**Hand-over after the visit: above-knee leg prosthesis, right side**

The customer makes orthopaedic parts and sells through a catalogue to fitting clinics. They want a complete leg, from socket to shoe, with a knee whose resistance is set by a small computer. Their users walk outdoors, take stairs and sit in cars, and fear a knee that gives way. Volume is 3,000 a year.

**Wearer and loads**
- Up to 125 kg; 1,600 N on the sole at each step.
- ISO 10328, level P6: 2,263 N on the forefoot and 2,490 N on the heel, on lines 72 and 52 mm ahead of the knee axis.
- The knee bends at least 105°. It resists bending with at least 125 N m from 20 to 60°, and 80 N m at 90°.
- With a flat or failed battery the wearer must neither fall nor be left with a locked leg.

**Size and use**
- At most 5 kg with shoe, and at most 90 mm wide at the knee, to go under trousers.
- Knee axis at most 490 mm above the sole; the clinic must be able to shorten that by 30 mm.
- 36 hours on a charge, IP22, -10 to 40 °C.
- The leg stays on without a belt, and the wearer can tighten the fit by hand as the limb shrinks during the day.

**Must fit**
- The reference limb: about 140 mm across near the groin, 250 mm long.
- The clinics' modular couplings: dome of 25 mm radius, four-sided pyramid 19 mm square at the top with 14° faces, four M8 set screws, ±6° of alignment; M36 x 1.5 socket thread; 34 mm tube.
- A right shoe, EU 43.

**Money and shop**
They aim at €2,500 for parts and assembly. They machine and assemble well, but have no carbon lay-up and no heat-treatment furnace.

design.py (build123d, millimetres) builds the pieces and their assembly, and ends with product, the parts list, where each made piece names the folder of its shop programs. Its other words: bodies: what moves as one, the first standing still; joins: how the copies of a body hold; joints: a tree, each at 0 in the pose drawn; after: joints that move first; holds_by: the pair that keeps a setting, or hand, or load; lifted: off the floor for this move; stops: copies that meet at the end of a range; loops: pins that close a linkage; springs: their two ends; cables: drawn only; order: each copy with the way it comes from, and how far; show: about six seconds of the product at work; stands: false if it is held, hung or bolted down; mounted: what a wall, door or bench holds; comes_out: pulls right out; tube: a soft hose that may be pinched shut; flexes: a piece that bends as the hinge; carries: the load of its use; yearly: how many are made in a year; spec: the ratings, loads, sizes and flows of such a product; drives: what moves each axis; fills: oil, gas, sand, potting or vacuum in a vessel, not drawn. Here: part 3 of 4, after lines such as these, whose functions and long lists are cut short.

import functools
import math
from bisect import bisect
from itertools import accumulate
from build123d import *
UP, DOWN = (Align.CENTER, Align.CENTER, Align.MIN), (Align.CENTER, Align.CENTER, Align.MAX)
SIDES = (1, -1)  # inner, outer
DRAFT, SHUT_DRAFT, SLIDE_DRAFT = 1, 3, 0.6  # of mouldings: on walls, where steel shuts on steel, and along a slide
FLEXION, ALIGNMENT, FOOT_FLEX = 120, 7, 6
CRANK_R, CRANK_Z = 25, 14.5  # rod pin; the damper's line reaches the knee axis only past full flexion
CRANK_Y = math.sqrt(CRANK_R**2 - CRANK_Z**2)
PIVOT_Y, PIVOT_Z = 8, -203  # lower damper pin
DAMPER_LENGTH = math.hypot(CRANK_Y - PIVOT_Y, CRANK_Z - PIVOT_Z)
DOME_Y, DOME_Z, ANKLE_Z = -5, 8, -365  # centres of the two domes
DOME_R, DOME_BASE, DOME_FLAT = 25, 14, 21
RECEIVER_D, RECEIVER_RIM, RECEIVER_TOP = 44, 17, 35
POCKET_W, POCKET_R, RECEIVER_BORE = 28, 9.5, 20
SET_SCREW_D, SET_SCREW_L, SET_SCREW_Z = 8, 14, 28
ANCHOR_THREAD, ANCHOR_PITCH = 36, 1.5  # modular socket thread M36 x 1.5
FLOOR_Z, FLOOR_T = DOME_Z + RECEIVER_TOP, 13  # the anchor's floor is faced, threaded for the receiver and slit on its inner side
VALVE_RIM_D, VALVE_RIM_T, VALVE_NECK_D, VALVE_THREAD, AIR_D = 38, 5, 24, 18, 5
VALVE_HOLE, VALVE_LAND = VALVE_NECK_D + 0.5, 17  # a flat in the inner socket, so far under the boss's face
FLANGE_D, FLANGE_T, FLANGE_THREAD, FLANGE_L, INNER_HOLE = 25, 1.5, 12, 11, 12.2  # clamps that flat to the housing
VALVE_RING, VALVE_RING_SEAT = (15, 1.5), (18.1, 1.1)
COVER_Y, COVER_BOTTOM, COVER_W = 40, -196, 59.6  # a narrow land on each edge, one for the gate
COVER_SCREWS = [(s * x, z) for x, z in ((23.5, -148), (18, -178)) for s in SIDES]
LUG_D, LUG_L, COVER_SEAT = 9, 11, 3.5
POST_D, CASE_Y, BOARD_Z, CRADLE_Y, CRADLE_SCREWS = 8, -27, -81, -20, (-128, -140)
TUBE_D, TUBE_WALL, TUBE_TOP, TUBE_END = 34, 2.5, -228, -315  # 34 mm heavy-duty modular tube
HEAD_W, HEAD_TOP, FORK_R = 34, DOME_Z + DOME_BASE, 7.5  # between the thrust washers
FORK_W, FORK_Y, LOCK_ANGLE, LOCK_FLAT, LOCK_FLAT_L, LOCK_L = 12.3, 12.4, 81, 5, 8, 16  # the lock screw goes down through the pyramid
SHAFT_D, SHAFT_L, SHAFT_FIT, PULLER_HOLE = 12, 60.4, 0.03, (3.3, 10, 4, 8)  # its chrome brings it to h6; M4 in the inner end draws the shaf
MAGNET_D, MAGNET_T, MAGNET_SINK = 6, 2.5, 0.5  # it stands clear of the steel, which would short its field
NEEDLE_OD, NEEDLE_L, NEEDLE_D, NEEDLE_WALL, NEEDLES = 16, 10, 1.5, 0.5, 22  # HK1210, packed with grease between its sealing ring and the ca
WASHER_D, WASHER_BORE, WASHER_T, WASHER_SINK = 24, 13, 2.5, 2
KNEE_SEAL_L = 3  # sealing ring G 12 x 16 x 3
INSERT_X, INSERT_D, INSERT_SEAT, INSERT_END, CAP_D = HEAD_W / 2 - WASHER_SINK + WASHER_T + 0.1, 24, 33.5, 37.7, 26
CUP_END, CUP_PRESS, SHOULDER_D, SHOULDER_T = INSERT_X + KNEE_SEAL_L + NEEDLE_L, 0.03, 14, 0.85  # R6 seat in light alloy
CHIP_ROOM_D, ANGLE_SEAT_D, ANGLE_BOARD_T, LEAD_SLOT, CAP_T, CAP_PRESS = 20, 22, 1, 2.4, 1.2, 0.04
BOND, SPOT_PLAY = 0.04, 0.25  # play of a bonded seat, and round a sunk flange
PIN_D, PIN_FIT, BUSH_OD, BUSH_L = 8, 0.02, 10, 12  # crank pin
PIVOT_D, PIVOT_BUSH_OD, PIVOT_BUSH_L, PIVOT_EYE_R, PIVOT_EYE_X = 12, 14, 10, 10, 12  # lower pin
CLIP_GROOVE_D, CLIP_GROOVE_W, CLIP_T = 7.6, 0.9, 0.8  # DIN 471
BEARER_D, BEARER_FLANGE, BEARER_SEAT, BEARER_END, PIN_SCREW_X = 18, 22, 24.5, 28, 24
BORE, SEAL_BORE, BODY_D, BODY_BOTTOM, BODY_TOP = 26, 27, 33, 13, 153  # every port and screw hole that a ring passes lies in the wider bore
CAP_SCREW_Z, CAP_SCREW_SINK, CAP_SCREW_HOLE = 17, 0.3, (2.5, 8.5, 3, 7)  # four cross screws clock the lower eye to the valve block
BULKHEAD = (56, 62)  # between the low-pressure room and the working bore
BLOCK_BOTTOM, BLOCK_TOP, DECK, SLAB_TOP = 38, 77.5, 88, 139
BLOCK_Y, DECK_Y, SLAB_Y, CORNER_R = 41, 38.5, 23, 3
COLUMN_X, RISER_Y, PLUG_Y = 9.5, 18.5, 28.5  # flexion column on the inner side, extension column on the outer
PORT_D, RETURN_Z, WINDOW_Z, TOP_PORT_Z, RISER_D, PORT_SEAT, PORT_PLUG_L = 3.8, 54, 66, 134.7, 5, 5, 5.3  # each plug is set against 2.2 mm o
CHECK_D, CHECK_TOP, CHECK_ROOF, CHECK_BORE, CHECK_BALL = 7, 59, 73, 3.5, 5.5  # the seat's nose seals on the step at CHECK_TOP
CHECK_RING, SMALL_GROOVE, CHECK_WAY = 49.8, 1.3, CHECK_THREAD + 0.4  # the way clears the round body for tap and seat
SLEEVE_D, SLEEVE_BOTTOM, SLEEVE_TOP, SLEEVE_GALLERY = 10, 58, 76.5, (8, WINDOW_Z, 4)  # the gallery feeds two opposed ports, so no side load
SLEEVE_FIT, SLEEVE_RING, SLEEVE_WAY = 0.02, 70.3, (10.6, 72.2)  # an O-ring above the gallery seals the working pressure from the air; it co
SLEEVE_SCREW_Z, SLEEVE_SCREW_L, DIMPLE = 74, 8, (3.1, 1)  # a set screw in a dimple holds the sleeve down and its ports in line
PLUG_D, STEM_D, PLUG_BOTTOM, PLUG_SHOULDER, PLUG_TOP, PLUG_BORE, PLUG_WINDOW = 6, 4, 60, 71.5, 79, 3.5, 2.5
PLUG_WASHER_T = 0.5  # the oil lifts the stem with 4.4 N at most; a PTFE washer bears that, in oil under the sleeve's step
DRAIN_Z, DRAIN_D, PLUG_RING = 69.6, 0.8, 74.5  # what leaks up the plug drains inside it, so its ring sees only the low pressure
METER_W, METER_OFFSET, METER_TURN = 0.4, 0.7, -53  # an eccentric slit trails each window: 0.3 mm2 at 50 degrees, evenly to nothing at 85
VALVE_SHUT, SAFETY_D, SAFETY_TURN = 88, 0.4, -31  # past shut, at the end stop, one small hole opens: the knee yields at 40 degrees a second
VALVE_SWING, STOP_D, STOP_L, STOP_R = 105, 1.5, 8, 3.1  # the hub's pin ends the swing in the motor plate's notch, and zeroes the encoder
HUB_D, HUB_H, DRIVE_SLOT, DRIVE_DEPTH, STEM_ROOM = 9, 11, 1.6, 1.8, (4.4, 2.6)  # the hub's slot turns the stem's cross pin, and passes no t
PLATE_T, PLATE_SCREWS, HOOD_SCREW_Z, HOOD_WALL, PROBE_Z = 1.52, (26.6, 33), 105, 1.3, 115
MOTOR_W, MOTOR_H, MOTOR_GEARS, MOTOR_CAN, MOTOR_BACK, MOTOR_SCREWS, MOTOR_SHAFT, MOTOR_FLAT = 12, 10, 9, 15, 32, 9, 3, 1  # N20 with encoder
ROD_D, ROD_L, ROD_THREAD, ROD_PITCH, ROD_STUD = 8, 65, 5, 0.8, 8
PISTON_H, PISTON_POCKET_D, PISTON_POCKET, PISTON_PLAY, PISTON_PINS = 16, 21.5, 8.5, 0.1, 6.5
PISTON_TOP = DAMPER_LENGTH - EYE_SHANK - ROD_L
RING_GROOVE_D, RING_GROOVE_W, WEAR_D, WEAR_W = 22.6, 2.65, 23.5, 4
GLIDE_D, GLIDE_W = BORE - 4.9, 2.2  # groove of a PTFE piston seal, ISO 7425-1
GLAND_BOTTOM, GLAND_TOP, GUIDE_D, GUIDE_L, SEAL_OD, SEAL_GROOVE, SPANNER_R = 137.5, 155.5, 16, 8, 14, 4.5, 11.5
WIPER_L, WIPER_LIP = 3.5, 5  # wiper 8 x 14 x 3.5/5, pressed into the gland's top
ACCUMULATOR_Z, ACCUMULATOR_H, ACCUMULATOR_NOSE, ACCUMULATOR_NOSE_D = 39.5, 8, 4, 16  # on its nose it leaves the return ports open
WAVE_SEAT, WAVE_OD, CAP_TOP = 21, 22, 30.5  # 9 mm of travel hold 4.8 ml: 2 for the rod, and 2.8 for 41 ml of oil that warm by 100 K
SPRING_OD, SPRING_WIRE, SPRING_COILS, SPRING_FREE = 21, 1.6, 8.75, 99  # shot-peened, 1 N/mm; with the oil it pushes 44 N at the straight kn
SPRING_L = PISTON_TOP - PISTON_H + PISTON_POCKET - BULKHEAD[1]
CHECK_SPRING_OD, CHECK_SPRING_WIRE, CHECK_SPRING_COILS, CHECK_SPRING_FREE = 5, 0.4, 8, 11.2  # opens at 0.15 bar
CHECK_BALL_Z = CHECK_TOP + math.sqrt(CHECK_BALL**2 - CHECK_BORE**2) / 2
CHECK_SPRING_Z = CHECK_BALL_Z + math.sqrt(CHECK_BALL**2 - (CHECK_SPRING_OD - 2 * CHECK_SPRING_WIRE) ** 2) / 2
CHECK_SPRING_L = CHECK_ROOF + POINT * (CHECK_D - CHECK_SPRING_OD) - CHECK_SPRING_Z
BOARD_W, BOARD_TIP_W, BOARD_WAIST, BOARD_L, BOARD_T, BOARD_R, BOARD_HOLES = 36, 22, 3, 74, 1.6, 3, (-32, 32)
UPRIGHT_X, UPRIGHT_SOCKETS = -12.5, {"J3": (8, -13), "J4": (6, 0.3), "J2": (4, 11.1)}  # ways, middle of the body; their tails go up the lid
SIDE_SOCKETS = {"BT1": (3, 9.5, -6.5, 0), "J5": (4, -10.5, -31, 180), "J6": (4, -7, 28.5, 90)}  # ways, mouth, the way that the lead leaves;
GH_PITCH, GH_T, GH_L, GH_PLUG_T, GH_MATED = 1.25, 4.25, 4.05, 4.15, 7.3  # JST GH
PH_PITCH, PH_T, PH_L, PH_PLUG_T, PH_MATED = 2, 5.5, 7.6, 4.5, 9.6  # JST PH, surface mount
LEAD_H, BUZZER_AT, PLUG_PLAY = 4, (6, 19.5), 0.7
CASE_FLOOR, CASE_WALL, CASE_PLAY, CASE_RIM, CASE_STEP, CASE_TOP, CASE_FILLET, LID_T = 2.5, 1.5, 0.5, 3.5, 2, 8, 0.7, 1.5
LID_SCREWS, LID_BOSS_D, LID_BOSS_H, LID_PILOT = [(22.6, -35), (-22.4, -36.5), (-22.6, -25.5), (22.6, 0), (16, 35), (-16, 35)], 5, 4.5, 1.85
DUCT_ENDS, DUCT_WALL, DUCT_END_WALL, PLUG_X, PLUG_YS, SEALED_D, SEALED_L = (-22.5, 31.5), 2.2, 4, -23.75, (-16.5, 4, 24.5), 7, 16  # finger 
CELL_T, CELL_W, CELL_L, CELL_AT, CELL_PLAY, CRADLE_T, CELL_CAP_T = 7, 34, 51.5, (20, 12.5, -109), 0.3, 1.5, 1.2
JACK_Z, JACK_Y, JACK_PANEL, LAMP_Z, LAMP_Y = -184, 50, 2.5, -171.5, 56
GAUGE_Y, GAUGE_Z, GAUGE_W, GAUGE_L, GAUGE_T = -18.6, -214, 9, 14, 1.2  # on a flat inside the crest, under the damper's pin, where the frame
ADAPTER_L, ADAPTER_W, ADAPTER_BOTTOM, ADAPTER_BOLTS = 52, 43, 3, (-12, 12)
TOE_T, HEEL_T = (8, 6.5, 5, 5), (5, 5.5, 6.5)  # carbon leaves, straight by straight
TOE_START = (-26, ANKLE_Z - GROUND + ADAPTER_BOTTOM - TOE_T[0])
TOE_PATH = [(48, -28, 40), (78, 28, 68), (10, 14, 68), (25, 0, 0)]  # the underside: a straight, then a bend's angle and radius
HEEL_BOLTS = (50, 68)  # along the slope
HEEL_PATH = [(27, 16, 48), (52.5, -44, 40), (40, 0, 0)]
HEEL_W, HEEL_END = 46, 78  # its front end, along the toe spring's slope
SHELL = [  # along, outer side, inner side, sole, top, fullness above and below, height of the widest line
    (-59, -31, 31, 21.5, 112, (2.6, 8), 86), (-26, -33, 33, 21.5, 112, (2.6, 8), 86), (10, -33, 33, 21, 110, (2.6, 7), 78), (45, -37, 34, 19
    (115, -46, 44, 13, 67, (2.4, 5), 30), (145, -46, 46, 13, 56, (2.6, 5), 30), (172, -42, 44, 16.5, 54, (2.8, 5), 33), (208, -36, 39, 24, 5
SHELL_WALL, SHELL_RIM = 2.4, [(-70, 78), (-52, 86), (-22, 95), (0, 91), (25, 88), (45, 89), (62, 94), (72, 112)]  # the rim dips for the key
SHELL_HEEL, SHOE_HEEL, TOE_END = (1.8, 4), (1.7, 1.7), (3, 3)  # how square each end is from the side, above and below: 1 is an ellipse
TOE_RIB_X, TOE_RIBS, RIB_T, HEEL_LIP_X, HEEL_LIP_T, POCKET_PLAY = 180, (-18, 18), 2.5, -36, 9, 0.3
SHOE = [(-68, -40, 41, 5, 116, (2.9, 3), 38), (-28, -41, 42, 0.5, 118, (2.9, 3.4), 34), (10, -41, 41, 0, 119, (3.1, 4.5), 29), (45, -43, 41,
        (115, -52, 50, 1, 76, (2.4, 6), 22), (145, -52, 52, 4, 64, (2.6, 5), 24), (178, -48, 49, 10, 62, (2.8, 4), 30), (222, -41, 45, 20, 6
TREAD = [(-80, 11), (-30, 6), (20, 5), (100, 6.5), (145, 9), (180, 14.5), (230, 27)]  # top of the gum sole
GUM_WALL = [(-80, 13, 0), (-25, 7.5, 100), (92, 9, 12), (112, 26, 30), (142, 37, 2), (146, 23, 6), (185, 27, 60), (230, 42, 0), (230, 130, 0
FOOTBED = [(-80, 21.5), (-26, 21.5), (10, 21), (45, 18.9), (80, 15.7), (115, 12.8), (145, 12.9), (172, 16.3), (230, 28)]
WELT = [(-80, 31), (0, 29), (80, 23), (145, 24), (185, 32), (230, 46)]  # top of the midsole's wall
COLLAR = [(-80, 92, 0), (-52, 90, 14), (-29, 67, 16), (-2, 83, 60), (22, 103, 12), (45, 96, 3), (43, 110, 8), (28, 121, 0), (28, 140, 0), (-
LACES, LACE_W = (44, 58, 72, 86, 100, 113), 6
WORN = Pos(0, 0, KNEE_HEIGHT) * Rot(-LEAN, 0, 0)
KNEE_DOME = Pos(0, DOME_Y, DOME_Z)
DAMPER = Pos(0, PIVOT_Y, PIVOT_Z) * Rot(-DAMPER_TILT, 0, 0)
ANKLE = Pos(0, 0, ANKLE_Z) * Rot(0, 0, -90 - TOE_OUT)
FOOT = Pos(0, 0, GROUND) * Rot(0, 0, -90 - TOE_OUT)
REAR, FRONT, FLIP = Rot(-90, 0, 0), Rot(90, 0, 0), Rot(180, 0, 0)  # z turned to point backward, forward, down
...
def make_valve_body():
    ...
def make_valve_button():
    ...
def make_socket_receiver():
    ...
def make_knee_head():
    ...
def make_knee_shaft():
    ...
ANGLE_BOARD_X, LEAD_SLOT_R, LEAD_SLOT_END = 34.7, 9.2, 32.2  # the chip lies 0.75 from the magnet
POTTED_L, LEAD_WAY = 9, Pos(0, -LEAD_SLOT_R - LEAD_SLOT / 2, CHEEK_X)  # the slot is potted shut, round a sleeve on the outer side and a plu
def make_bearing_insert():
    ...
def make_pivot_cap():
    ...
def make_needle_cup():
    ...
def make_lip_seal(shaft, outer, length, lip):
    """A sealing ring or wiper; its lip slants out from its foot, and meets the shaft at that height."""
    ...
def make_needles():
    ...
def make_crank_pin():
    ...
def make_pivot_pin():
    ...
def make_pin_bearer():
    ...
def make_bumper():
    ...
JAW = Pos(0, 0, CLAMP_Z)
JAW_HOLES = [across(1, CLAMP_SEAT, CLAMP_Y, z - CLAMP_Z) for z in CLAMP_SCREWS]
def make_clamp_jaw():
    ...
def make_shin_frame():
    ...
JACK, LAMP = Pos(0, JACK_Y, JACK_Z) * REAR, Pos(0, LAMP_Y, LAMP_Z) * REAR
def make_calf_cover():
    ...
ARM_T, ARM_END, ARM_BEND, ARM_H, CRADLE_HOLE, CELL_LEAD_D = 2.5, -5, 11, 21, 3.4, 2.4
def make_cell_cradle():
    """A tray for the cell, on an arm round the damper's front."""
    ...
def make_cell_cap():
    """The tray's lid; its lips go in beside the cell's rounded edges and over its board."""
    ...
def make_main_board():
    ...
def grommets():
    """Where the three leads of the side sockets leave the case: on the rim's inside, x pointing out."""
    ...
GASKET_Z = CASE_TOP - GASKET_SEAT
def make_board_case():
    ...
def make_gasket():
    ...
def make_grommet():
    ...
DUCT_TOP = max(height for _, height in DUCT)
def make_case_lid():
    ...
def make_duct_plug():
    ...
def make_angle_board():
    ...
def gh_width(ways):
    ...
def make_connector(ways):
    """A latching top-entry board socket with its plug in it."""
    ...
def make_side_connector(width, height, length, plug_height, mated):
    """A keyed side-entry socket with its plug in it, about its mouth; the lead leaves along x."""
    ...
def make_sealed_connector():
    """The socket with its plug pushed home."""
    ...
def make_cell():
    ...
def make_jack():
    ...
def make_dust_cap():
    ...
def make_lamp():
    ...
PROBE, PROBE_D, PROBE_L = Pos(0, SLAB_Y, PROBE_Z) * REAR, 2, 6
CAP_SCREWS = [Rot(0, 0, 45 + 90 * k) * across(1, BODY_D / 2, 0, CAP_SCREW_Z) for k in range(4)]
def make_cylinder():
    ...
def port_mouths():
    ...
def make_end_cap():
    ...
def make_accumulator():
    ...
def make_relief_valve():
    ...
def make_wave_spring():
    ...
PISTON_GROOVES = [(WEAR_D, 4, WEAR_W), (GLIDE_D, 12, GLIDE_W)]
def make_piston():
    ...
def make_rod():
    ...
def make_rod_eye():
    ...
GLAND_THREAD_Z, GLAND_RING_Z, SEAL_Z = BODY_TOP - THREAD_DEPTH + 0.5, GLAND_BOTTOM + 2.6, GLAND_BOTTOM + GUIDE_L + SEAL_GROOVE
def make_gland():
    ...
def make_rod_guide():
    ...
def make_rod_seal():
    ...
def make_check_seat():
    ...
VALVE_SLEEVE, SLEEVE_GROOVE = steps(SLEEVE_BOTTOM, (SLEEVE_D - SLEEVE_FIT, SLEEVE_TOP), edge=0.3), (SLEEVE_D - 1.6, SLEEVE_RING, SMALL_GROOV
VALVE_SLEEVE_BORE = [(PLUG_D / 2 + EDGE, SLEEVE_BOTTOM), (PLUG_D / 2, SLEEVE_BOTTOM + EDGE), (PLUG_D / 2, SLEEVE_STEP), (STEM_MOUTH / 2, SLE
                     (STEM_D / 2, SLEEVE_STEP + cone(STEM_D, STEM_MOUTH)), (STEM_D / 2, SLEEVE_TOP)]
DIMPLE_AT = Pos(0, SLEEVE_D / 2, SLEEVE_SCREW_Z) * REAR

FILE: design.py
def make_valve_sleeve():
    """The plug goes in from below, and the two go into the block as one cartridge."""
    with BuildPart() as sleeve:
        revolve(half_section(VALVE_SLEEVE, VALVE_SLEEVE_BORE), Axis.Z)
        for ring in (SLEEVE_GALLERY, SLEEVE_GROOVE):
            groove(*ring, SLEEVE_D)
        with Locations(Pos(0, 0, WINDOW_Z) * REAR):
            Cylinder(PLUG_WINDOW / 2, SLEEVE_D, mode=Mode.SUBTRACT)
        drilled(DIMPLE_AT, *DIMPLE)
    return sleeve.part


PLUG_FIT, STEM_FIT, HUB_TOP = 0.02, 0.06, DECK - 0.2
PLUG_GROOVES = [(STEM_D - 1.6, PLUG_RING, SMALL_GROOVE), (PLUG_D - DRAIN_D, DRAIN_Z, DRAIN_D)]
VALVE_PLUG = steps(PLUG_BOTTOM, (PLUG_D - PLUG_FIT, PLUG_SHOULDER), (STEM_D - STEM_FIT, PLUG_TOP), edge=0.15)
SAFETY_AT, DRIVE_PIN = Rot(0, 0, SAFETY_TURN) * across(1, PLUG_D / 2, 0, WINDOW_Z), across(1, 0, 0, SLEEVE_TOP + 0.15 + STOP_D / 2)
STOP_AT, HUB_SCREW = Rot(0, 0, 90 - VALVE_SWING / 2) * Pos(STOP_R, 0, HUB_TOP), Pos(0, 0, HUB_TOP - 3) * FRONT
DRIVE_HUB = steps(HUB_TOP - HUB_H, (HUB_D, HUB_TOP), edge=0.3)
DRIVE_HUB_BORE = steps(HUB_TOP - HUB_H, (STEM_ROOM[0], HUB_TOP - HUB_H + STEM_ROOM[1]), (MOTOR_SHAFT + 0.03, HUB_TOP), edge=0)
PIN_SEAT = (STOP_D + 0.05, STOP_L - 1.6)


def make_valve_plug():
    with BuildPart() as plug:
        revolve(half_section(VALVE_PLUG), Axis.Z)
        for d, z, width in PLUG_GROOVES:
            groove(d, z, width, PLUG_D)
        drilled(Pos(0, 0, PLUG_BOTTOM) * FLIP, PLUG_BORE, DRAIN_Z + DRAIN_D / 2 - PLUG_BOTTOM)
        for d, z in ((PLUG_WINDOW, WINDOW_Z), (DRAIN_D, DRAIN_Z)):
            with Locations(Pos(0, 0, z) * REAR):
                Cylinder(d / 2, 2 * PLUG_D, mode=Mode.SUBTRACT)
        for turn in (0, 180):
            with BuildSketch(Plane.XY.offset(WINDOW_Z).rotated((0, 0, turn))):
                Rectangle(PLUG_D, PLUG_D, align=(Align.MIN, Align.MIN))
                with Locations(Vector(METER_OFFSET, 0).rotate(Axis.Z, METER_TURN)):
                    Circle(PLUG_D / 2, mode=Mode.SUBTRACT)
            extrude(amount=METER_W / 2, both=True, mode=Mode.SUBTRACT)
        with Locations(SAFETY_AT):
            Cylinder(SAFETY_D / 2, PLUG_D / 2, align=DOWN, mode=Mode.SUBTRACT)
        with Locations(DRIVE_PIN):
            Cylinder(PIN_SEAT[0] / 2, PLUG_D, mode=Mode.SUBTRACT)
    return plug.part


PLUG_WASHER, PLUG_WASHER_BORE = steps(0, (PLUG_D - 0.2, PLUG_WASHER_T), edge=0), STEM_D


def make_plug_washer():
    with BuildPart() as washer:
        revolve(half_section(PLUG_WASHER), Axis.Z)
        Cylinder(PLUG_WASHER_BORE / 2, PLUG_WASHER_T, align=UP, mode=Mode.SUBTRACT)
    return washer.part


def make_drive_hub():
    with BuildPart() as hub:
        revolve(half_section(DRIVE_HUB, DRIVE_HUB_BORE), Axis.Z)
        drilled(STOP_AT, *PIN_SEAT)
        with Locations(HUB_SCREW):
            Cylinder(1, HUB_D, align=UP, mode=Mode.SUBTRACT)
        with Locations((0, 0, HUB_TOP - HUB_H)):
            Box(HUB_D + 1, DRIVE_SLOT, DRIVE_DEPTH, align=UP, mode=Mode.SUBTRACT)
    return hub.part


PLATE_Y = SLAB_Y + 0.3
MOTOR_HOLES = [side * COLUMN_X + way * MOTOR_SCREWS / 2 for side in SIDES for way in SIDES]
PLATE_W, MOTOR_HOLE = BODY_D + 1, (1.8, 3.2)


def motor_plate_blank():
    half = VALVE_SWING / 2 + math.degrees(math.asin((STOP_D / 2 + 0.02) / STOP_R))
    with BuildSketch(mode=Mode.PRIVATE) as notch:
        Circle(STOP_R + STOP_D / 2 + 0.3)
        Polygon((0, 0), *(tuple(Vector(0, 4 * STOP_R).rotate(Axis.Z, turn))[:2] for turn in (-half, half)), align=None, mode=Mode.INTERSECT)
        Circle(2.1)
    with BuildSketch(mode=Mode.PRIVATE) as blank:
        with Locations((0, (PLATE_Y + DECK_Y) / 2)):
            RectangleRounded(PLATE_W, DECK_Y - PLATE_Y, 2)
        with Locations(*[(side * COLUMN_X, PLUG_Y) for side in SIDES]):
            add(notch.sketch, mode=Mode.SUBTRACT)
        with Locations(*[(0, y) for y in PLATE_SCREWS]):
            Circle(1.4, mode=Mode.SUBTRACT)
    return blank.sketch


def make_motor_plate():
    with BuildPart() as plate:
        extrude(motor_plate_blank(), amount=PLATE_T)
        for x in MOTOR_HOLES:
            countersunk(Pos(x, PLUG_Y) * FLIP, *MOTOR_HOLE, PLATE_T)
    return plate.part


MOTOR_Z = DECK + PLATE_T
HOOD_TOP, HOOD_W, HOOD_SEAT = MOTOR_Z + MOTOR_BACK + 0.8 + HOOD_WALL, 2 * (COLUMN_X + MOTOR_W / 2 + 0.4 + HOOD_WALL), 3
HOOD_LEAD_Z, HOOD_LEAD_Y, HOOD_LEAD_WAY = MOTOR_Z + MOTOR_GEARS + MOTOR_CAN + 1.5, 35.2, 3.2  # the leads leave at the encoders' boards, under their magnets
HOOD_WELL = Pos(0, SLAB_Y, HOOD_SCREW_Z) * REAR


def hood_body(wall=0.0):
    """The hood's outside, or with wall its inside; the top slopes away from the socket."""
    bottom, top, rear, lean = MOTOR_Z + 0.2, HOOD_TOP - wall, HOOD_LEAD_Y + HOOD_LEAD_WAY / 2 + HOOD_WALL - wall, math.tan(math.radians(SHUT_DRAFT))
    with BuildPart(mode=Mode.PRIVATE) as body:
        with BuildSketch(Plane.XZ.offset(-SLAB_Y)):
            Rectangle(HOOD_W + 0.4 - 2 * wall, 4 * HOOD_TOP)
        extrude(amount=SLAB_Y - rear, taper=DRAFT)
        fillet(body.edges().filter_by(Axis.Z).group_by(Axis.Y)[-1], 2 - wall)
        with BuildSketch(Plane.YZ):
            Polygon((SLAB_Y, bottom), (rear, bottom + lean * (rear - SLAB_Y)), (rear, HOOD_LEAD_Z + 2.5 - 0.4 * wall), (PLUG_Y + MOTOR_H / 2 - 0.4 * wall, top - 0.2), (SLAB_Y, top), align=None)
        extrude(amount=HOOD_W, both=True, mode=Mode.INTERSECT)
    return body.part


def hood_room():
    with BuildPart(mode=Mode.PRIVATE) as room:
        add(hood_body(HOOD_WALL))
        with BuildSketch(Pos(-HOOD_W / 2, SLAB_Y, HOOD_LEAD_Z) * REAR):  # way for both leads, out to the outer side
            Rectangle(6, HOOD_LEAD_WAY + 0.8)
        extrude(amount=HOOD_LEAD_Y + HOOD_LEAD_WAY / 2 - SLAB_Y, taper=SHUT_DRAFT)
        add(peg(6.6, 20, -SLIDE_DRAFT).moved(HOOD_WELL), mode=Mode.SUBTRACT)  # the screw's well stands between the motors
    return room.part


def make_motor_hood():
    with BuildPart() as hood:
        add(hood_body())
        add(hood_room(), mode=Mode.SUBTRACT)
        add(peg(4.8, 20, -SLIDE_DRAFT).moved(HOOD_WELL * Pos(0, 0, HOOD_SEAT)), mode=Mode.SUBTRACT)
        with Locations(HOOD_WELL):
            Cylinder(1.4, HOOD_SEAT, align=UP, mode=Mode.SUBTRACT)
    return hood.part


def make_motor():
    end = -MOTOR_GEARS - MOTOR_CAN
    with BuildPart() as motor:
        Box(MOTOR_W, MOTOR_H, 1.5, align=DOWN)
        with Locations((0, 0, 1 - MOTOR_GEARS), (0, 0, end - 2)):  # the gearbox's rear plate and the encoder's board
            Box(MOTOR_W, MOTOR_H, 1, align=DOWN)
        with Locations(*[(way * (MOTOR_W / 2 - 1.1), way * (1.1 - MOTOR_H / 2), -0.5) for way in SIDES]):
            Cylinder(1, MOTOR_GEARS - 1, align=DOWN)
        with Locations((-1.8, -1.8, 0.8 - MOTOR_GEARS)):
            Cylinder(2.9, 3.2, align=UP)
        Cylinder(2, 0.8, align=UP)
        Cylinder(MOTOR_SHAFT / 2 + 0.03, 4, mode=Mode.SUBTRACT)
        with GridLocations(MOTOR_SCREWS, 0, 2, 1):
            Cylinder(0.8, 4, mode=Mode.SUBTRACT)
        with BuildSketch(Plane.XY.offset(-MOTOR_GEARS)):
            Circle(MOTOR_W / 2)
            Rectangle(MOTOR_W + 1, MOTOR_H, mode=Mode.INTERSECT)
        extrude(amount=-MOTOR_CAN)
        with Locations((0, 0, -MOTOR_BACK)):
            Cylinder(3.8, 3, align=UP)
            Cylinder(1.5, MOTOR_BACK + end, align=UP)
    return motor.part


def make_motor_shaft():
    with BuildPart() as shaft:
        with Locations((0, 0, -4.5)):
            Cylinder(MOTOR_SHAFT / 2, 14.5, align=UP)
            Cylinder(3.6, 2.8, align=UP)  # the last gear
        with Locations((0, -MOTOR_FLAT, 1)):
            Box(MOTOR_SHAFT, MOTOR_SHAFT, 10, align=(Align.CENTER, Align.MAX, Align.MIN), mode=Mode.SUBTRACT)
    return shaft.part


# ======== Tube and foot

TUBE = steps(TUBE_END, (TUBE_D, TUBE_TOP))
SPIGOT_D, SPIGOT_L, RECEIVER_NECK = TUBE_D - 2 * TUBE_WALL, 30, TUBE_END - ANKLE_Z
TUBE_BORE = steps(TUBE_END, (SPIGOT_D, TUBE_TOP), bore=True)
ANKLE_RECEIVER = [*steps(RECEIVER_RIM, (RECEIVER_D, RECEIVER_TOP), edge=1)[:2], (RECEIVER_D / 2, RECEIVER_TOP - 3),
                  *steps(RECEIVER_TOP + 5, (TUBE_D + 1, RECEIVER_NECK), (SPIGOT_D - 2 * BOND, RECEIVER_NECK + SPIGOT_L), edge=0.8)[1:]]


def make_tube():
    with BuildPart() as tube:
        revolve(half_section(TUBE, TUBE_BORE), Axis.Z)
    return tube.part


def make_gauge():
    with BuildPart() as gauge:
        Box(GAUGE_W, GAUGE_L, GAUGE_T, align=UP)
    return gauge.part


def make_ankle_receiver():
    with BuildPart() as receiver:
        revolve(half_section(ANKLE_RECEIVER), Axis.Z)
        Cylinder(RECEIVER_BORE / 2, RECEIVER_NECK + SPIGOT_L, align=UP, mode=Mode.SUBTRACT)
        receiver_cup()
    return receiver.part


ADAPTER_R, ADAPTER_HOLE, ADAPTER_TAPPED = 12, 13, 10.5


def make_foot_adapter():
    with BuildPart() as adapter:
        with BuildSketch(Plane.XY.offset(ADAPTER_BOTTOM)):
            RectangleRounded(ADAPTER_L, ADAPTER_W, ADAPTER_R)
        extrude(amount=DOME_BASE - ADAPTER_BOTTOM)
        add(pyramid())
        for x in ADAPTER_BOLTS:
            drilled(Pos(x, 0, ADAPTER_BOTTOM) * FLIP, 6.8, ADAPTER_HOLE, 8, ADAPTER_TAPPED)
    return adapter.part


def leaf_legs(path, start):
    """For each straight of a leaf: the place of its underside's start, x along it."""
    legs = [start]
    for straight, angle, radius in path[:-1]:
        centre = math.copysign(radius, angle)
        legs.append(legs[-1] * Pos(straight, 0, centre) * Rot(0, -angle, 0) * Pos(0, 0, -centre))
    return legs


def leaf(path, thicknesses, start, width):
    """The leaf at one width; it thins in its bends."""
    legs, faces = leaf_legs(path, start), []
    for heights in ([0] * len(path), thicknesses):
        runs = [Edge.make_line(*((place * Pos(x, -width / 2, t)).position for x in (0, straight))) for place, (straight, *_), t in zip(legs, path, heights)]
        faces.append([*runs, *(Edge.make_spline([a @ 1, b @ 0], [a % 1, b % 0]) for a, b in zip(runs, runs[1:]))])
    ends = [Edge.make_line(faces[0][k] @ t, faces[1][k] @ t) for k, t in ((0, 0), (len(path) - 1, 1))]
    return Solid.extrude(Face(Wire([*faces[0], *faces[1], *ends])), (0, width, 0))


TOE_LEGS = leaf_legs(TOE_PATH, Pos(TOE_START[0], 0, TOE_START[1]))
SLOPE = TOE_LEGS[1]  # the toe spring's underside, where the heel spring lies against it
HEEL_LAST = leaf_legs(HEEL_PATH, Location())[-1]
HEEL = SLOPE * Pos(HEEL_END - HEEL_PATH[-1][0], 0, -HEEL_T[-1]) * HEEL_LAST.inverse()
HEEL_HOLES = [HEEL_LAST * Pos(x - HEEL_END + HEEL_PATH[-1][0], 0) * FLIP for x in HEEL_BOLTS]
ADAPTER_BOLT_HOLE, HEEL_BOLT_HOLE = (9, 17.92), (6.6, 13.44)  # with countersinks for ISO 10642
TOE_W, TOE_WAIST, TOE_TIP_R, SPRING_CORNER = 62, 50, 18, 16


def make_toe_spring():
    slope, tip = TOE_PATH[1][0], TOE_LEGS[-1] * Pos(TOE_PATH[-1][0], 0)
    widening = [(SLOPE * Pos(x, 0)).position.X for x in (slope / 2, slope)]
    half = [(TOE_START[0], TOE_WAIST / 2, SPRING_CORNER), (widening[0], TOE_WAIST / 2, 0), (widening[1], TOE_W / 2, 0), (tip.position.X - 1.5, TOE_W / 2, TOE_TIP_R)]
    with BuildPart() as spring:
        add(leaf(TOE_PATH, TOE_T, TOE_LEGS[0], TOE_W + 2))
        extrude(rounded_outline([*((x, -y, r) for x, y, r in half), *half[::-1]]), amount=100, mode=Mode.INTERSECT)
        for x in ADAPTER_BOLTS:
            countersunk(Pos(x, 0, TOE_START[1]) * FLIP, *ADAPTER_BOLT_HOLE, TOE_T[0])
        with Locations(*[SLOPE * Pos(x, 0) for x in HEEL_BOLTS]):
            Cylinder(HEEL_BOLT_HOLE[0] / 2, TOE_T[1], align=UP, mode=Mode.SUBTRACT)
    return spring.part


def make_heel_spring():
    with BuildPart() as spring:
        add(leaf(HEEL_PATH, HEEL_T, Location(), HEEL_W))
        for end, radius in ((Location(), TOE_TIP_R), (HEEL_LAST * Pos(HEEL_PATH[-1][0], 0), SPRING_CORNER)):
            fillet(spring.faces().sort_by_distance((end * Pos(0, 0, HEEL_T[0] / 2)).position)[0].edges().sort_by(SortBy.LENGTH)[:2], radius)
        for place in HEEL_HOLES:
            countersunk(place, *HEEL_BOLT_HOLE, HEEL_T[-1])
    return spring.part


def shell_beds():
    """The sole is 5 mm thick under heel and forefoot, and each leaf lies on it with its whole width."""
    (flat, angle, radius), ball, tip, heel = TOE_PATH[2], TOE_LEGS[2].position, (TOE_LEGS[-1] * Pos(60, 0)).position, HEEL.position
    bend, arch = ball.X + flat + radius * math.tan(math.radians(angle / 2)), heel.X + HEEL_PATH[0][0]
    return rounded_outline([(-80, 0, 0), (tip.X, 0, 0), (tip.X, tip.Z, 0), (bend, ball.Z, radius), (ball.X - 12, ball.Z, 20), (ball.X - 55, 5, 0), (arch + 70, 5, 0), (arch + 4, heel.Z, 20), (-80, heel.Z, 0)])


def shell_room():
    """The hollow of the shell: notched ribs in the toe, and a solid lip at the heel, take the springs' ends."""
    with BuildPart(mode=Mode.PRIVATE) as room:
        add(foot_body(SHELL, SHELL_HEEL, SHELL_WALL))
        with Locations(*[(TOE_RIB_X, y, 0) for y in TOE_RIBS]):
            Box(40, RIB_T, 60, align=(Align.MIN, Align.CENTER, Align.MIN), mode=Mode.SUBTRACT)
        with Locations((HEEL_LIP_X, 0, HEEL.position.Z + HEEL_T[0] + POCKET_PLAY + HEEL_LIP_T)):
            Box(40, 100, 40, align=(Align.MAX, Align.CENTER, Align.MAX), mode=Mode.SUBTRACT)
        for place, length, width, thickness in ((TOE_LEGS[-1], TOE_PATH[-1][0], TOE_W, TOE_T[-1]), (HEEL * Pos(HEEL_PATH[0][0], 0), HEEL_PATH[0][0], HEEL_W, HEEL_T[0])):
            with BuildSketch(place):
                RectangleRounded(2 * (length + POCKET_PLAY), width + 2 * POCKET_PLAY, TOE_TIP_R + POCKET_PLAY)
            extrude(amount=thickness + POCKET_PLAY)
        extrude(Plane.XZ * shell_beds(), amount=60, both=True, mode=Mode.SUBTRACT)
    return room.part


def make_foot_shell():
    with BuildPart() as shell:
        add(foot_body(SHELL, SHELL_HEEL))
        add(shell_room(), mode=Mode.SUBTRACT)
        add(over(SHELL_RIM), mode=Mode.SUBTRACT)
    return shell.part


@functools.cache
def shoe_body(wall):
    return foot_body(SHOE, SHOE_HEEL, wall)


def make_outsole():
    with BuildPart() as sole:
        add(shoe_body(-0.9))
        extrude(Plane.XZ * rounded_outline(GUM_WALL), amount=60, both=True, mode=Mode.SUBTRACT)
        add(shoe_body(0) & over(TREAD), mode=Mode.SUBTRACT)
    return sole.part


def make_midsole():
    with BuildPart() as sole:
        add(shoe_body(0))
        add(over(TREAD), mode=Mode.INTERSECT)
        add(over(WELT), mode=Mode.SUBTRACT)
        add(shoe_body(3.2) & over(FOOTBED), mode=Mode.SUBTRACT)
    return sole.part


def make_upper():
    with BuildPart() as lacing:
        with BuildSketch(Plane.XY.offset(WELT[-1][1])):
            with Locations(*[Pos(x, -1) * Rot(0, 0, 14 * (-1) ** k) for k, x in enumerate(LACES)]):
                SlotOverall(38, LACE_W, rotation=90)
        extrude(amount=100)
        add(shoe_body(-1.8), mode=Mode.INTERSECT)
    with BuildPart() as tongue:  # its padding, which the laces draw onto the instep
        with Locations((LACES[0] + 4, 0, 65)):
            Box(LACES[-2] - LACES[0], 36, 60, align=(Align.MIN, Align.CENTER, Align.MIN))
        add(foot_body(SHELL, SHELL_HEEL), mode=Mode.SUBTRACT)
    with BuildPart() as upper:
        add(shoe_body(0.7))
        add(lacing.part)
        add(shoe_body(3.2) - tongue.part, mode=Mode.SUBTRACT)
        add(over(WELT), mode=Mode.INTERSECT)
        extrude(Plane.XZ * rounded_outline(COLLAR), amount=60, both=True, mode=Mode.SUBTRACT)
    return upper.part


# ======== Standard parts

def make_screw(d, length, head, key, socket):
    """A hexagon socket screw: head is its outline (r, z), empty for a set screw."""
    tip = min(0.12 * d, 0.8 if d > 6 else 0.6)
    top = head or [(d / 2, 0)]
    with BuildPart() as screw:
        revolve(half_section([(d / 2 - tip, -length), (d / 2, tip - length), *top]), Axis.Z)
        with BuildSketch(Plane.XY.offset(top[-1][1])):
            RegularPolygon(key / 2, 6, major_radius=False)
        extrude(amount=-socket, mode=Mode.SUBTRACT)
    return screw.part


def make_cap_screw(d, length):
    head, key = {2.5: (4.5, 2), 5: (8.5, 4)}[d]
    return make_screw(d, length, [(d / 2, 0), (head / 2, 0), (head / 2, 0.9 * d), (head / 2 - 0.08 * d, d)], key, 0.55 * d)


def make_button_screw(d, length):
    r, high, key = min(0.95 * d, 7), 0.55 * d, {3: 2, 4: 2.5, 5: 3, 8: 5}[d]
    return make_screw(d, length, [(d / 2, 0), (r, 0), (r, 0.15 * high), (0.9 * r, 0.4 * high), (0.7 * r, 0.75 * high), (0.42 * r, high)], key, 0.6 * high)


def make_flat_screw(d, length):
    head, key = {1.6: (3, 0.9), 3: (6.72, 2), 6: (13.44, 4), 8: (17.92, 5)}[d]
    return make_screw(d, length, [(d / 2, (d - head) / 2), (head / 2, 0)], key, 0.44 * d)


def make_set_screw(d, length):
    return make_screw(d, length, [], {2: 0.9, 3: 1.5, 5: 2.5, 6: 3, 8: 4}[d], 0.39 * length)


def make_tapping_screw(d, length):
    with BuildPart() as screw:
        revolve(half_section([(0.1 * d, -length), (d / 2, 0.8 * d - length), (d / 2, 0), (0.95 * d, 0), (0.95 * d, 0.45 * d), (0.64 * d, 0.83 * d)]), Axis.Z)
        with Locations(*[Pos(0, 0, 0.83 * d) * Rot(0, 0, turn) for turn in (0, 90)]):
            Box(d, 0.2 * d, 0.4 * d, align=DOWN, mode=Mode.SUBTRACT)
    return screw.part


def make_sleeve_nut():
    """Its flat head lies inside the socket, under the liner."""
    with BuildPart() as nut:
        revolve(half_section([(4, -1), (6, -0.4), (6, 0), (3, 0), (3, BINDING_GRIP - 0.7)], [(0, -1), (0, 0), (2, 0), (2, BINDING_GRIP - 0.7)]), Axis.Z)
        with Locations((0, 0, -1)):
            Box(8, 0.8, 0.5, align=UP, mode=Mode.SUBTRACT)
    return nut.part


def make_lock_nut():
    with BuildPart() as nut:
        with BuildSketch():
            RegularPolygon(5, 6, major_radius=False)
        extrude(amount=5.2)
        revolve(half_section([(4.7, 0), (4.7, 6), (4, 7)]), Axis.Z)
        Cylinder(3, 7, align=UP, mode=Mode.SUBTRACT)
    return nut.part


def make_thin_nut():
    with BuildPart() as nut:
        with BuildSketch():
            RegularPolygon(6.5, 6, major_radius=False)
            Circle(4, mode=Mode.SUBTRACT)
        extrude(amount=4)
        revolve(half_section([(6.5, 0), (7.6, 0.8), (7.6, 3.2), (6.5, 4)]), Axis.Z, mode=Mode.INTERSECT)
    return nut.part


def make_sleeve(bore, outer, length):
    with BuildPart() as sleeve:
        Cylinder(outer / 2, length, align=UP)
        if bore:
            Cylinder(bore / 2, length, align=UP, mode=Mode.SUBTRACT)
    return sleeve.part


def make_wear_ring():
    with BuildPart() as ring:
        add(make_sleeve(WEAR_D, BORE - 0.04, WEAR_W - 0.2))
        Box(BORE, 1.5, 2 * WEAR_W, align=(Align.MIN, Align.CENTER, Align.CENTER), mode=Mode.SUBTRACT)
    return ring.part


def make_extension_spring():
    return make_sleeve(SPRING_OD - 2 * SPRING_WIRE, SPRING_OD, SPRING_L)


def make_check_spring():
    return make_sleeve(CHECK_SPRING_OD - 2 * CHECK_SPRING_WIRE, CHECK_SPRING_OD, CHECK_SPRING_L)


def make_o_ring(bore, cord):
    with BuildPart() as ring:
        Torus((bore + cord) / 2, cord / 2)
    return ring.part


def make_ball(d):
    with BuildPart() as ball:
        Sphere(d / 2)
    return ball.part


def make_port_plug():
    """As set: the ball has spread the sleeve into the wall of its hole."""
    with BuildPart() as plug:
        revolve(half_section(steps(-PORT_PLUG_L, (PORT_SEAT + 0.06, 0), edge=0.3)), Axis.Z)
        Cylinder(2, 2.4, align=DOWN, mode=Mode.SUBTRACT)
        with Locations((0, 0, -2.4)):
            Sphere(2.05)
    return plug.part


def make_stop_pin():
    with BuildPart() as pin:
        revolve(half_section(steps(0, (STOP_D, STOP_L), edge=0.15)), Axis.Z)
    return pin.part


def make_circlip():
    with BuildPart() as ring:
        with BuildSketch():
            with Locations((0, 0.3)):
                Circle(CLIP_GROOVE_D / 2 + 1.2)
            with Locations((0, -4.5)):
                RectangleRounded(6.6, 4.4, 1)
            Circle(CLIP_GROOVE_D / 2, mode=Mode.SUBTRACT)
            Rectangle(1.8, 10, align=(Align.CENTER, Align.MAX), mode=Mode.SUBTRACT)
            with Locations((-2.1, -5.4), (2.1, -5.4)):
                Circle(0.6, mode=Mode.SUBTRACT)
        extrude(amount=CLIP_T)
    return ring.part


MOTORS = [DAMPER * Pos(side * COLUMN_X, PLUG_Y, MOTOR_Z) * Rot(0, 180, 0) for side in SIDES]
PLUGS = [DAMPER * Pos(side * COLUMN_X, PLUG_Y) for side in SIDES]
CHECKS = [DAMPER * Pos(side * COLUMN_X, RISER_Y) for side in SIDES]
PISTON_AT = DAMPER * Pos(0, 0, PISTON_TOP - PISTON_H)
SET_SCREWS = [dome * tip * Pos(0, 0, SET_SCREW_L) for dome in (KNEE_DOME, ANKLE) for tip in set_screw_tips()]
INSERTS = [across(side, 0) * Rot(0, 0, -side * 40) for side in SIDES]
SHAFT = LOCK * Rot(0, -90, 0)
SIDE_PLUGS = {name: BOARD * Pos(x, y, BOARD_T) * Rot(0, 0, turn) for name, (_, x, y, turn) in SIDE_SOCKETS.items()}
SEALED_PLUGS = [BOARD * Pos(PLUG_X, y, DUCT_TOP) for y in PLUG_YS]

if __name__ == "__main__":
    pad, panel, set_screw, clamp_screw = make_pad(), make_panel(), make_set_screw(SET_SCREW_D, SET_SCREW_L), make_cap_screw(5, 25)
    insert, cap, cup, needles, washer = make_bearing_insert(), make_pivot_cap(), make_needle_cup(), make_needles(), make_sleeve(WASHER_BORE, WASHER_D, WASHER_T)

    knee_seal, bumper = make_lip_seal(SHAFT_D, NEEDLE_OD + 0.1, KNEE_SEAL_L, KNEE_SEAL_L - 0.2), make_bumper()
    bearer, pin_screw, clip, pivot_bush = make_pin_bearer(), make_button_screw(8, 10), make_circlip(), make_sleeve(PIVOT_D, PIVOT_BUSH_OD, PIVOT_BUSH_L)
    board_screw, long_screw, block_screw, motor_screw, cap_screw = make_button_screw(3, 10), make_button_screw(3, 8), make_cap_screw(2.5, 8), make_flat_screw(1.6, 3), make_flat_screw(3, 8)
    motor, motor_shaft, sleeve, plug, hub, hub_screw = make_motor(), make_motor_shaft(), make_valve_sleeve(), make_valve_plug(), make_drive_hub(), make_set_screw(2, 3)
    seat, check_ball, check_spring, port_plug, stop_pin = make_check_seat(), make_ball(CHECK_BALL), make_check_spring(), make_port_plug(), make_stop_pin()
    seat_ring, sleeve_ring, plug_ring = make_o_ring(6.3, 1), make_o_ring(8.3, 1), make_o_ring(2.3, 1)
    sleeve_screw, plug_washer = make_set_screw(3, SLEEVE_SCREW_L), make_plug_washer()
    adapter_bolt, heel_bolt, heel_nut = make_flat_screw(8, 16), make_flat_screw(6, 20), make_lock_nut()
    lace_guide, reel_screw, binding_screw, sleeve_nut = make_lace_guide(), make_tapping_screw(2.9, 8), make_button_screw(4, 8), make_sleeve_nut()
    sensor_connector, sealed_connector, grommet, lid_screw = make_side_connector(gh_width(4), GH_T, GH_L, GH_PLUG_T, GH_MATED), make_sealed_connector(), make_grommet(), make_tapping_screw(2.2, 6.5)
    tails = {name: BOARD * Pos(UPRIGHT_X, y, BOARD_T) * make_connector(ways) for name, (ways, y) in UPRIGHT_SOCKETS.items()}
    assembly = Compound(children=[
        make_outer_socket(),  # Outer socket-1
        make_anchor(),  # Anchor-1
        KNEE_DOME * make_socket_receiver(),  # Socket receiver-1
        make_filler(),  # Distal filler-1
        make_inner_socket(),  # Inner socket-1
        *[place * Pos(0, 0, 0.1) * binding_screw for place in bindings()],  # Binding screw
        *[place * Pos(0, 0, -BINDING_GRIP - 0.3) * sleeve_nut for place in bindings()],  # Binding nut
        make_liner(),  # Liner-1
        *[place * pad for place in panel_places()],  # Pad
        *[place * panel for place in panel_places()],  # Panel
        *[place * lace_guide for run in lace_guides() for place in run],  # Lace guide
        REEL * make_reel_base(),  # Reel base-1
        REEL * make_reel_knob(),  # Reel knob-1
        *[REEL * place * reel_screw for place in REEL_SCREWS],  # Reel screw
        make_lace(),  # Lace-1
        VALVE * make_valve_boss(),  # Valve boss-1
        VALVE * make_valve_housing(),  # Valve housing-1
        VALVE * Pos(0, 0, VALVE_RING_SEAT[1] / 2 - VALVE_LAND) * make_o_ring(*VALVE_RING),  # Valve ring-1
        VALVE * Pos(0, 0, FLANGE_Z) * make_valve_flange(),  # Valve flange-1
        VALVE * Pos(0, 0, VALVE_SEAT) * make_valve_body(),  # Suction valve-1
        VALVE * Pos(0, 0, VALVE_SEAT) * make_valve_button(),  # Valve button-1
        *[place * set_screw for place in SET_SCREWS],  # Set screw
        make_knee_head(),  # Knee head-1
        SHAFT * make_knee_shaft(),  # Knee shaft-1
        LOCK * Pos(0, 0, LOCK_FLAT + LOCK_L) * make_set_screw(5, LOCK_L),  # Lock screw-1
        SHAFT * Pos(0, 0, SHAFT_L / 2 - MAGNET_SINK) * make_sleeve(0, MAGNET_D, MAGNET_T),  # Magnet-1
        *[across(side, HEAD_W / 2 - WASHER_SINK) * washer for side in SIDES],  # Thrust washer
        across(1, 0, CRANK_Y, CRANK_Z) * make_crank_pin(),  # Crank pin-1
        *[across(side, HEAD_W / 2 + 0.05, CRANK_Y, CRANK_Z) * Rot(0, 0, 180) * clip for side in SIDES],  # Circlip
        make_shin_frame(),  # Shin frame-1
        *[place * insert for place in INSERTS],  # Bearing insert
        *[across(side, CUP_END - NEEDLE_L / 2) * cup for side in SIDES],  # Needle cup
        *[across(side, CUP_END - NEEDLE_L / 2) * needles for side in SIDES],  # Needles
        *[across(side, INSERT_X + KNEE_SEAL_L) * FLIP * knee_seal for side in SIDES],  # Knee seal
        *[across(side, 0) * cap for side in SIDES],  # Pivot cap
        INSERTS[1] * Pos(0, 0, ANGLE_BOARD_X + ANGLE_BOARD_T) * Rot(0, 180, 0) * make_angle_board(),  # Angle board-1
        INSERTS[1] * LEAD_WAY * make_sleeve(1.5, LEAD_SLOT - 0.05, POTTED_L),  # Lead sleeve-1
        INSERTS[0] * LEAD_WAY * make_sleeve(0, LEAD_SLOT - 0.05, POTTED_L),  # Slot plug-1
        *[place * bumper for place in BUMPERS],  # Bumper
        *[across(side, 0, PIVOT_Y, PIVOT_Z) * bearer for side in SIDES],  # Pin bearer
        across(1, 0, PIVOT_Y, PIVOT_Z) * make_pivot_pin(),  # Pivot pin-1
        *[across(side, PIN_SCREW_X, PIVOT_Y, PIVOT_Z) * pin_screw for side in SIDES],  # Pin screw
        JAW * make_clamp_jaw(),  # Clamp jaw-1
        *[JAW * place * clamp_screw for place in JAW_HOLES],  # Clamp screw
        PINCH * clamp_screw,  # Clamp screw-3
        GAUGE * make_gauge(),  # Strain gauge-1
        BOARD * make_board_case(),  # Board case-1
        BOARD * make_main_board(),  # Main board-1
        *[BOARD * Pos(0, y, BOARD_T) * board_screw for y in BOARD_HOLES],  # Board screw
        SIDE_PLUGS["BT1"] * make_side_connector(3 * PH_PITCH + 3.9, PH_T, PH_L, PH_PLUG_T, PH_MATED),  # Cell connector-1
        *[SIDE_PLUGS[name] * sensor_connector for name in ("J5", "J6")],  # Sensor connector
        tails["J2"],  # Cover connector-1
        tails["J3"],  # Flexion connector-1
        tails["J4"],  # Extension connector-1
        *[BOARD * place * grommet for place in grommets()],  # Grommet
        BOARD * Pos(0, 0, GASKET_Z) * make_gasket(),  # Case gasket-1
        BOARD * make_case_lid(),  # Case lid-1
        BOARD * make_duct_plug(),  # Duct plug-1
        *[place * sealed_connector for place in SEALED_PLUGS],  # Sealed connector
        BOARD * Pos(*BUZZER_AT, CASE_TOP + LID_T) * make_sleeve(0, 7, 0.3),  # Sound membrane-1
        *[BOARD * Pos(x, y, CASE_TOP + LID_T) * lid_screw for x, y in LID_SCREWS],  # Lid screw
        make_cell_cradle(),  # Cell cradle-1
        Pos(CELL_AT) * make_cell(),  # Cell-1
        make_cell_cap(),  # Cell cap-1
        make_calf_cover(),  # Calf cover-1
        *[Pos(0, CRADLE_Y + ARM_T, z) * REAR * long_screw for z in CRADLE_SCREWS],  # Cover screw
        *[Pos(x, COVER_Y + COVER_SEAT, z) * REAR * long_screw for x, z in COVER_SCREWS],  # Cover screw
        JACK * make_jack(),  # Charging socket-1
        JACK * Pos(0, 0, -JACK_PANEL) * FLIP * make_thin_nut(),  # Socket nut-1
        JACK * make_dust_cap(),  # Dust cap-1
        LAMP * Pos(0, 0, -4) * make_lamp(),  # Status lamp-1
        DAMPER * make_cylinder(),  # Cylinder-1
        DAMPER * make_end_cap(),  # End cap-1
        *[DAMPER * place * Pos(0, 0, -CAP_SCREW_SINK) * cap_screw for place in CAP_SCREWS],  # Cap screw
        *[DAMPER * across(side, PIVOT_EYE_X - PIVOT_BUSH_L) * pivot_bush for side in SIDES],  # Pivot bush
        DAMPER * Pos(0, 0, BULKHEAD[0]) * make_relief_valve(),  # Relief valve-1
        DAMPER * Pos(0, 0, WAVE_SEAT) * make_wave_spring(),  # Wave spring-1
        DAMPER * Pos(0, 0, ACCUMULATOR_Z) * make_accumulator(),  # Accumulator piston-1
        DAMPER * Pos(0, 0, ACCUMULATOR_Z + ACCUMULATOR_H / 2) * make_o_ring(22.5, 2),  # Bore ring-1
        DAMPER * Pos(0, 0, BULKHEAD[1]) * make_extension_spring(),  # Extension spring-1
        PISTON_AT * make_piston(),  # Piston-1
        PISTON_AT * Pos(0, 0, PISTON_GROOVES[1][1] - GLIDE_W / 2 + 0.1) * make_sleeve(GLIDE_D, BORE, GLIDE_W - 0.2),  # Piston seal-1
        PISTON_AT * Pos(0, 0, PISTON_GROOVES[0][1] - WEAR_W / 2 + 0.1) * make_wear_ring(),  # Wear ring-1
        DAMPER * Pos(0, 0, PISTON_TOP) * make_rod(),  # Piston rod-1
        DAMPER * Pos(0, 0, DAMPER_LENGTH) * make_rod_eye(),  # Rod eye-1
        across(1, -BUSH_L / 2, CRANK_Y, CRANK_Z) * make_sleeve(PIN_D, BUSH_OD, BUSH_L),  # Rod bush-1
        DAMPER * make_gland(),  # Gland-1
        DAMPER * Pos(0, 0, GLAND_RING_Z) * make_o_ring(23.5, 2),  # Gland ring-1
        DAMPER * Pos(0, 0, SEAL_Z) * FLIP * make_rod_seal(),  # Rod seal-1
        DAMPER * Pos(0, 0, GLAND_TOP - WIPER_L) * make_lip_seal(ROD_D, SEAL_OD + 0.1, WIPER_L, WIPER_LIP),  # Rod wiper-1
        DAMPER * Pos(0, 0, GLAND_BOTTOM) * make_rod_guide(),  # Rod guide-1
        *[place * seat for place in CHECKS],  # Check seat
        *[place * Pos(0, 0, CHECK_RING) * seat_ring for place in CHECKS],  # Seat ring
        *[place * Pos(0, 0, CHECK_BALL_Z) * check_ball for place in CHECKS],  # Check ball
        *[place * Pos(0, 0, CHECK_SPRING_Z) * check_spring for place in CHECKS],  # Check spring
        *[DAMPER * place * port_plug for place in port_mouths()],  # Port plug
        CHECKS[1] * Pos(0, 0, SLAB_TOP) * make_set_screw(6, 6),  # Fill plug-1
        *[place * sleeve for place in PLUGS],  # Valve sleeve
        *[place * Pos(0, 0, SLEEVE_RING) * sleeve_ring for place in PLUGS],  # Sleeve ring
        *[place * DIMPLE_AT * Pos(0, 0, SLEEVE_SCREW_L - DIMPLE[1] - 0.24) * sleeve_screw for place in PLUGS],  # Sleeve screw
        *[place * plug for place in PLUGS],  # Valve plug
        *[place * Pos(0, 0, PLUG_RING) * plug_ring for place in PLUGS],  # Plug ring
        *[place * Pos(0, 0, PLUG_SHOULDER) * plug_washer for place in PLUGS],  # Plug washer
        *[place * DRIVE_PIN * Pos(0, 0, -STOP_L / 2) * stop_pin for place in PLUGS],  # Drive pin
        *[place * hub for place in PLUGS],  # Drive hub
        *[place * HUB_SCREW * Pos(0, 0, MOTOR_FLAT + 3) * hub_screw for place in PLUGS],  # Hub screw
        *[place * STOP_AT * Pos(0, 0, -PIN_SEAT[1]) * stop_pin for place in PLUGS],  # Stop pin
        DAMPER * Pos(0, 0, DECK) * make_motor_plate(),  # Motor plate-1
        *[place * motor for place in MOTORS],  # Valve motor
        *[place * motor_shaft for place in MOTORS],  # Motor shaft
        *[DAMPER * Pos(x, PLUG_Y, DECK + 0.1) * FLIP * motor_screw for x in MOTOR_HOLES],  # Motor screw
        *[DAMPER * Pos(0, y, MOTOR_Z) * block_screw for y in PLATE_SCREWS],  # Block screw
        DAMPER * PROBE * Pos(0, 0, -PROBE_L) * make_sleeve(0, PROBE_D, PROBE_L),  # Heat probe-1
        DAMPER * make_motor_hood(),  # Motor hood-1
        DAMPER * Pos(0, SLAB_Y + HOOD_SEAT, HOOD_SCREW_Z) * REAR * block_screw,  # Block screw-3
        make_tube(),  # Tube-1
        ANKLE * make_ankle_receiver(),  # Ankle receiver-1
        ANKLE * make_foot_adapter(),  # Foot adapter-1
        *[FOOT * Pos(x, 0, TOE_START[1]) * FLIP * adapter_bolt for x in ADAPTER_BOLTS],  # Adapter bolt
        FOOT * make_toe_spring(),  # Toe spring-1
        FOOT * HEEL * make_heel_spring(),  # Heel spring-1
        *[FOOT * SLOPE * Pos(x, 0, -HEEL_T[-1]) * FLIP * heel_bolt for x in HEEL_BOLTS],  # Heel bolt
        *[FOOT * SLOPE * Pos(x, 0, TOE_T[1]) * heel_nut for x in HEEL_BOLTS],  # Heel nut
        FOOT * make_foot_shell(),  # Foot shell-1
        FOOT * make_upper(),  # Sneaker upper-1
        FOOT * make_midsole(),  # Sneaker midsole-1
        FOOT * make_outsole(),  # Sneaker outsole-1
    ])
    assembly.location = WORN


def at(frame, x=0.0, y=0.0, z=0.0):
    return [round(v, 3) for v in (WORN * frame * Pos(x, y, z)).position]


def way(frame, x=0.0, y=0.0, z=1.0):
    return [round(v, 5) for v in ((WORN * frame * Pos(x, y, z)).position - (WORN * frame).position).normalized()]


def copies(name, count, first=1):
    return [f"{name}-{k}" for k in range(first, first + count)]


def made(name, material, finish, *threads, **more):
    return {name: {"folder": name.lower().replace(" ", "_"), "material": material, "finish": finish, **({"threads": list(threads)} if threads else {}), **more}}


def bought(name, what, material=None, finish=None, grams=None, **more):
    return {name: {"bought": what, **{k: v for k, v in (("material", material), ("finish", finish), ("grams", grams)) if v}, **more}}


def thread(male, d, pitch, start, end):
    return {"male": male, "d": d, "pitch": pitch, "from": [0, 0, start], "to": [0, 0, end]}


def receiver_threads():
    return [{"male": False, "d": SET_SCREW_D, "pitch": 1.25, **{end: [round(v, 3) for v in (tip * Pos(0, 0, out)).position] for end, out in (("from", SET_SCREW_L), ("to", 4.5))}} for tip in set_screw_tips()]


def put(names, frame=None, travel=40, towards=(0, 0, 1), **more):
    """A step of the order: these copies come from that side of the frame."""
    return {"put": names if isinstance(names, list) else [names], **({"from": way(frame, *towards), "travel": travel} if frame is not None else {}), **more}


def moves(frame, *shifts):
    return [[round(b - a, 3) for a, b in zip(at(frame), at(frame, *shift))] for shift in shifts]


def lead(d, finish, *points):
    """A cable through (body, frame, place, direction)."""
    return {"d": d, "finish": finish, "through": [[body, at(frame, *place), *[way(frame, *w) for w in heading]] for body, frame, place, *heading in points]}


def side_lead(name, grommet, aside=0.0, plug=GH_MATED - GH_L):
    """From a side socket's plug out through its grommet."""
    return [("shin", SIDE_PLUGS[name], (plug, aside, LEAD_H - BOARD_T), IN), ("shin", BOARD * grommets()[grommet], (CASE_RIM, aside, 0), IN)]


def tail(name, plug):
    """A flat tail from an upright socket up the lid's duct to its sealed connector."""
    x, (_, y), end = UPRIGHT_X, UPRIGHT_SOCKETS[name], PLUG_YS[plug]
    return lead(0.7, "grey pvc", ("shin", BOARD, (x, y, BOARD_T + GH_MATED)), ("shin", BOARD, (x - 1.5, y, 11.6)), ("shin", BOARD, (PLUG_X + 2.5, (y + end) / 2, 17)), ("shin", BOARD, (PLUG_X, end, DUCT_TOP - DUCT_END_WALL), (0, 0, 1)))


def sealed(plug):
    return "shin", SEALED_PLUGS[plug], (0, 0, SEALED_L), (0, 0, 1)


IN, OUT, BACK, BELOW = (1, 0, 0), (-1, 0, 0), (0, 1, 0), (0, 0, -1)
LIGHT_ALLOY, TITANIUM, CARBON = "aluminium 7075-T6", "titanium Ti-6Al-4V", "carbon fibre laminate"
N20, NEEDLE_BEARING, SNEAKER = "micro metal gear motor N20, 3 V, 100 rpm, encoder", "drawn cup needle bearing HK1210, 12 x 16 x 10", "sneaker, right, EU 43"
SUCTION_VALVE, LACE_REEL = "one-way suction valve with push button, M18 x 1", "lace reel with ratchet, 30 mm"
CARBON_FOOT = "carbon prosthetic foot with titanium pyramid, size 27, for 125 kg, ISO 10328 P6"
FLEXION_BAR, RELIEF_BAR, EXTENSION_BAR = 114, 140, 30
TAILS = {"J2": "Cover connector", "J3": "Flexion connector", "J4": "Extension connector"}
CONNECTORS = ["Cell connector-1", *copies("Sensor connector", 2), *(f"{name}-1" for name in TAILS.values())]
SERVICE_LOOPS = [[(-26, 29, -76), (-26.5, 31, -105), (-26, 29, -132), (-24.5, 36, -140), (-22.5, 43, -132), (-23, 46, -100)],
                 [(-23.5, 26, -94), (-23, 26, -115), (-22.5, 22, -138), (-21, 28, -141), (-20.5, 37, -130), (-22.5, 41, -100)]]  # the motors' leads, beside the damper
SCREW_TURNS = 1080  # backs a set screw off far enough for the pyramid's whole tilt
PYRAMID_RANGE = {"tilt": [-ALIGNMENT, ALIGNMENT], "lean": [-ALIGNMENT, ALIGNMENT], "turn": [-1, 1]}  # no turn can be set: the screws square the pyramid up
SCREWS_BACK = [{f"set screw {k}": SCREW_TURNS for k in range(first, first + 4)} for first in (1, 5)]
PROOF_LOADS = [("Toe spring-1", FOOT * TOE_LEGS[2], 2263, 72), ("Heel spring-1", FOOT * HEEL * Pos(10, 0), 2490, 52)]  # ISO 10328 P6: newtons, and how far ahead of the knee their line passes

product = {
    "name": "Above-knee leg prosthesis with microprocessor-controlled hydraulic knee",
    "yearly": 3000,
    "pieces": {
        **made("Outer socket", "PP", "#1c1c1c plastic"),
        **made("Anchor", "aluminium A356", "aluminium",  # this and the frame come from the foundry heat-treated to T6
               {"male": False, "d": ANCHOR_THREAD, "pitch": ANCHOR_PITCH, "from": [0, DOME_Y, FLOOR_Z], "to": [0, DOME_Y, FLOOR_Z + FLOOR_T]}),
        **made("Distal filler", "PP", "black plastic"),
        **made("Inner socket", "LDPE", "black plastic"),
        **bought("Binding screw", "ISO7380 M4x8"),
        **bought("Binding nut", "flat-head binding post M4, 6 x 8, head 12", "stainless steel", "stainless steel", 1.6, threads=[thread(False, 4, 0.7, BINDING_GRIP - 0.7, 0)]),
        **bought("Liner", "silicone seal-in liner, transfemoral, 3 mm", "silicone", "grey rubber", 410),
        **made("Pad", "foam", "black foam"),
        **made("Panel", "PA6-GF30", "#343434 plastic"),
        **bought("Reel base", LACE_REEL, "PA6", "black plastic", 5),
        **bought("Reel knob", LACE_REEL, "PA6", "dark grey plastic", 5),
        **bought("Reel screw", "TAPPING 2.9x8"),
        **made("Lace guide", "PP", "black plastic"),
        **bought("Lace", "braided lace cord, 1 mm", "cord", "grey cord", 1, flexible=True),
        **made("Valve boss", "PP", "#1c1c1c plastic"),
        **made("Valve housing", "PP", "black plastic", thread(False, VALVE_THREAD, 1, VALVE_SEAT, VALVE_FLOOR + 2), thread(False, FLANGE_THREAD, 1, VALVE_RING_SEAT[1] - VALVE_LAND, VALVE_FLOOR)),
        **bought("Valve ring", "ORING 15x1.5", "rubber NBR"),
        **made("Valve flange", "aluminium 6061-T6", "aluminium", thread(True, FLANGE_THREAD, 1, 2, FLANGE_L)),  # set in thread sealant
        **bought("Suction valve", SUCTION_VALVE, "acetal (POM)", "black plastic", 4, threads=[thread(True, VALVE_THREAD, 1, 0, -5)]),
        **bought("Valve button", SUCTION_VALVE, "acetal (POM)", "#2c3c40 plastic", 1),
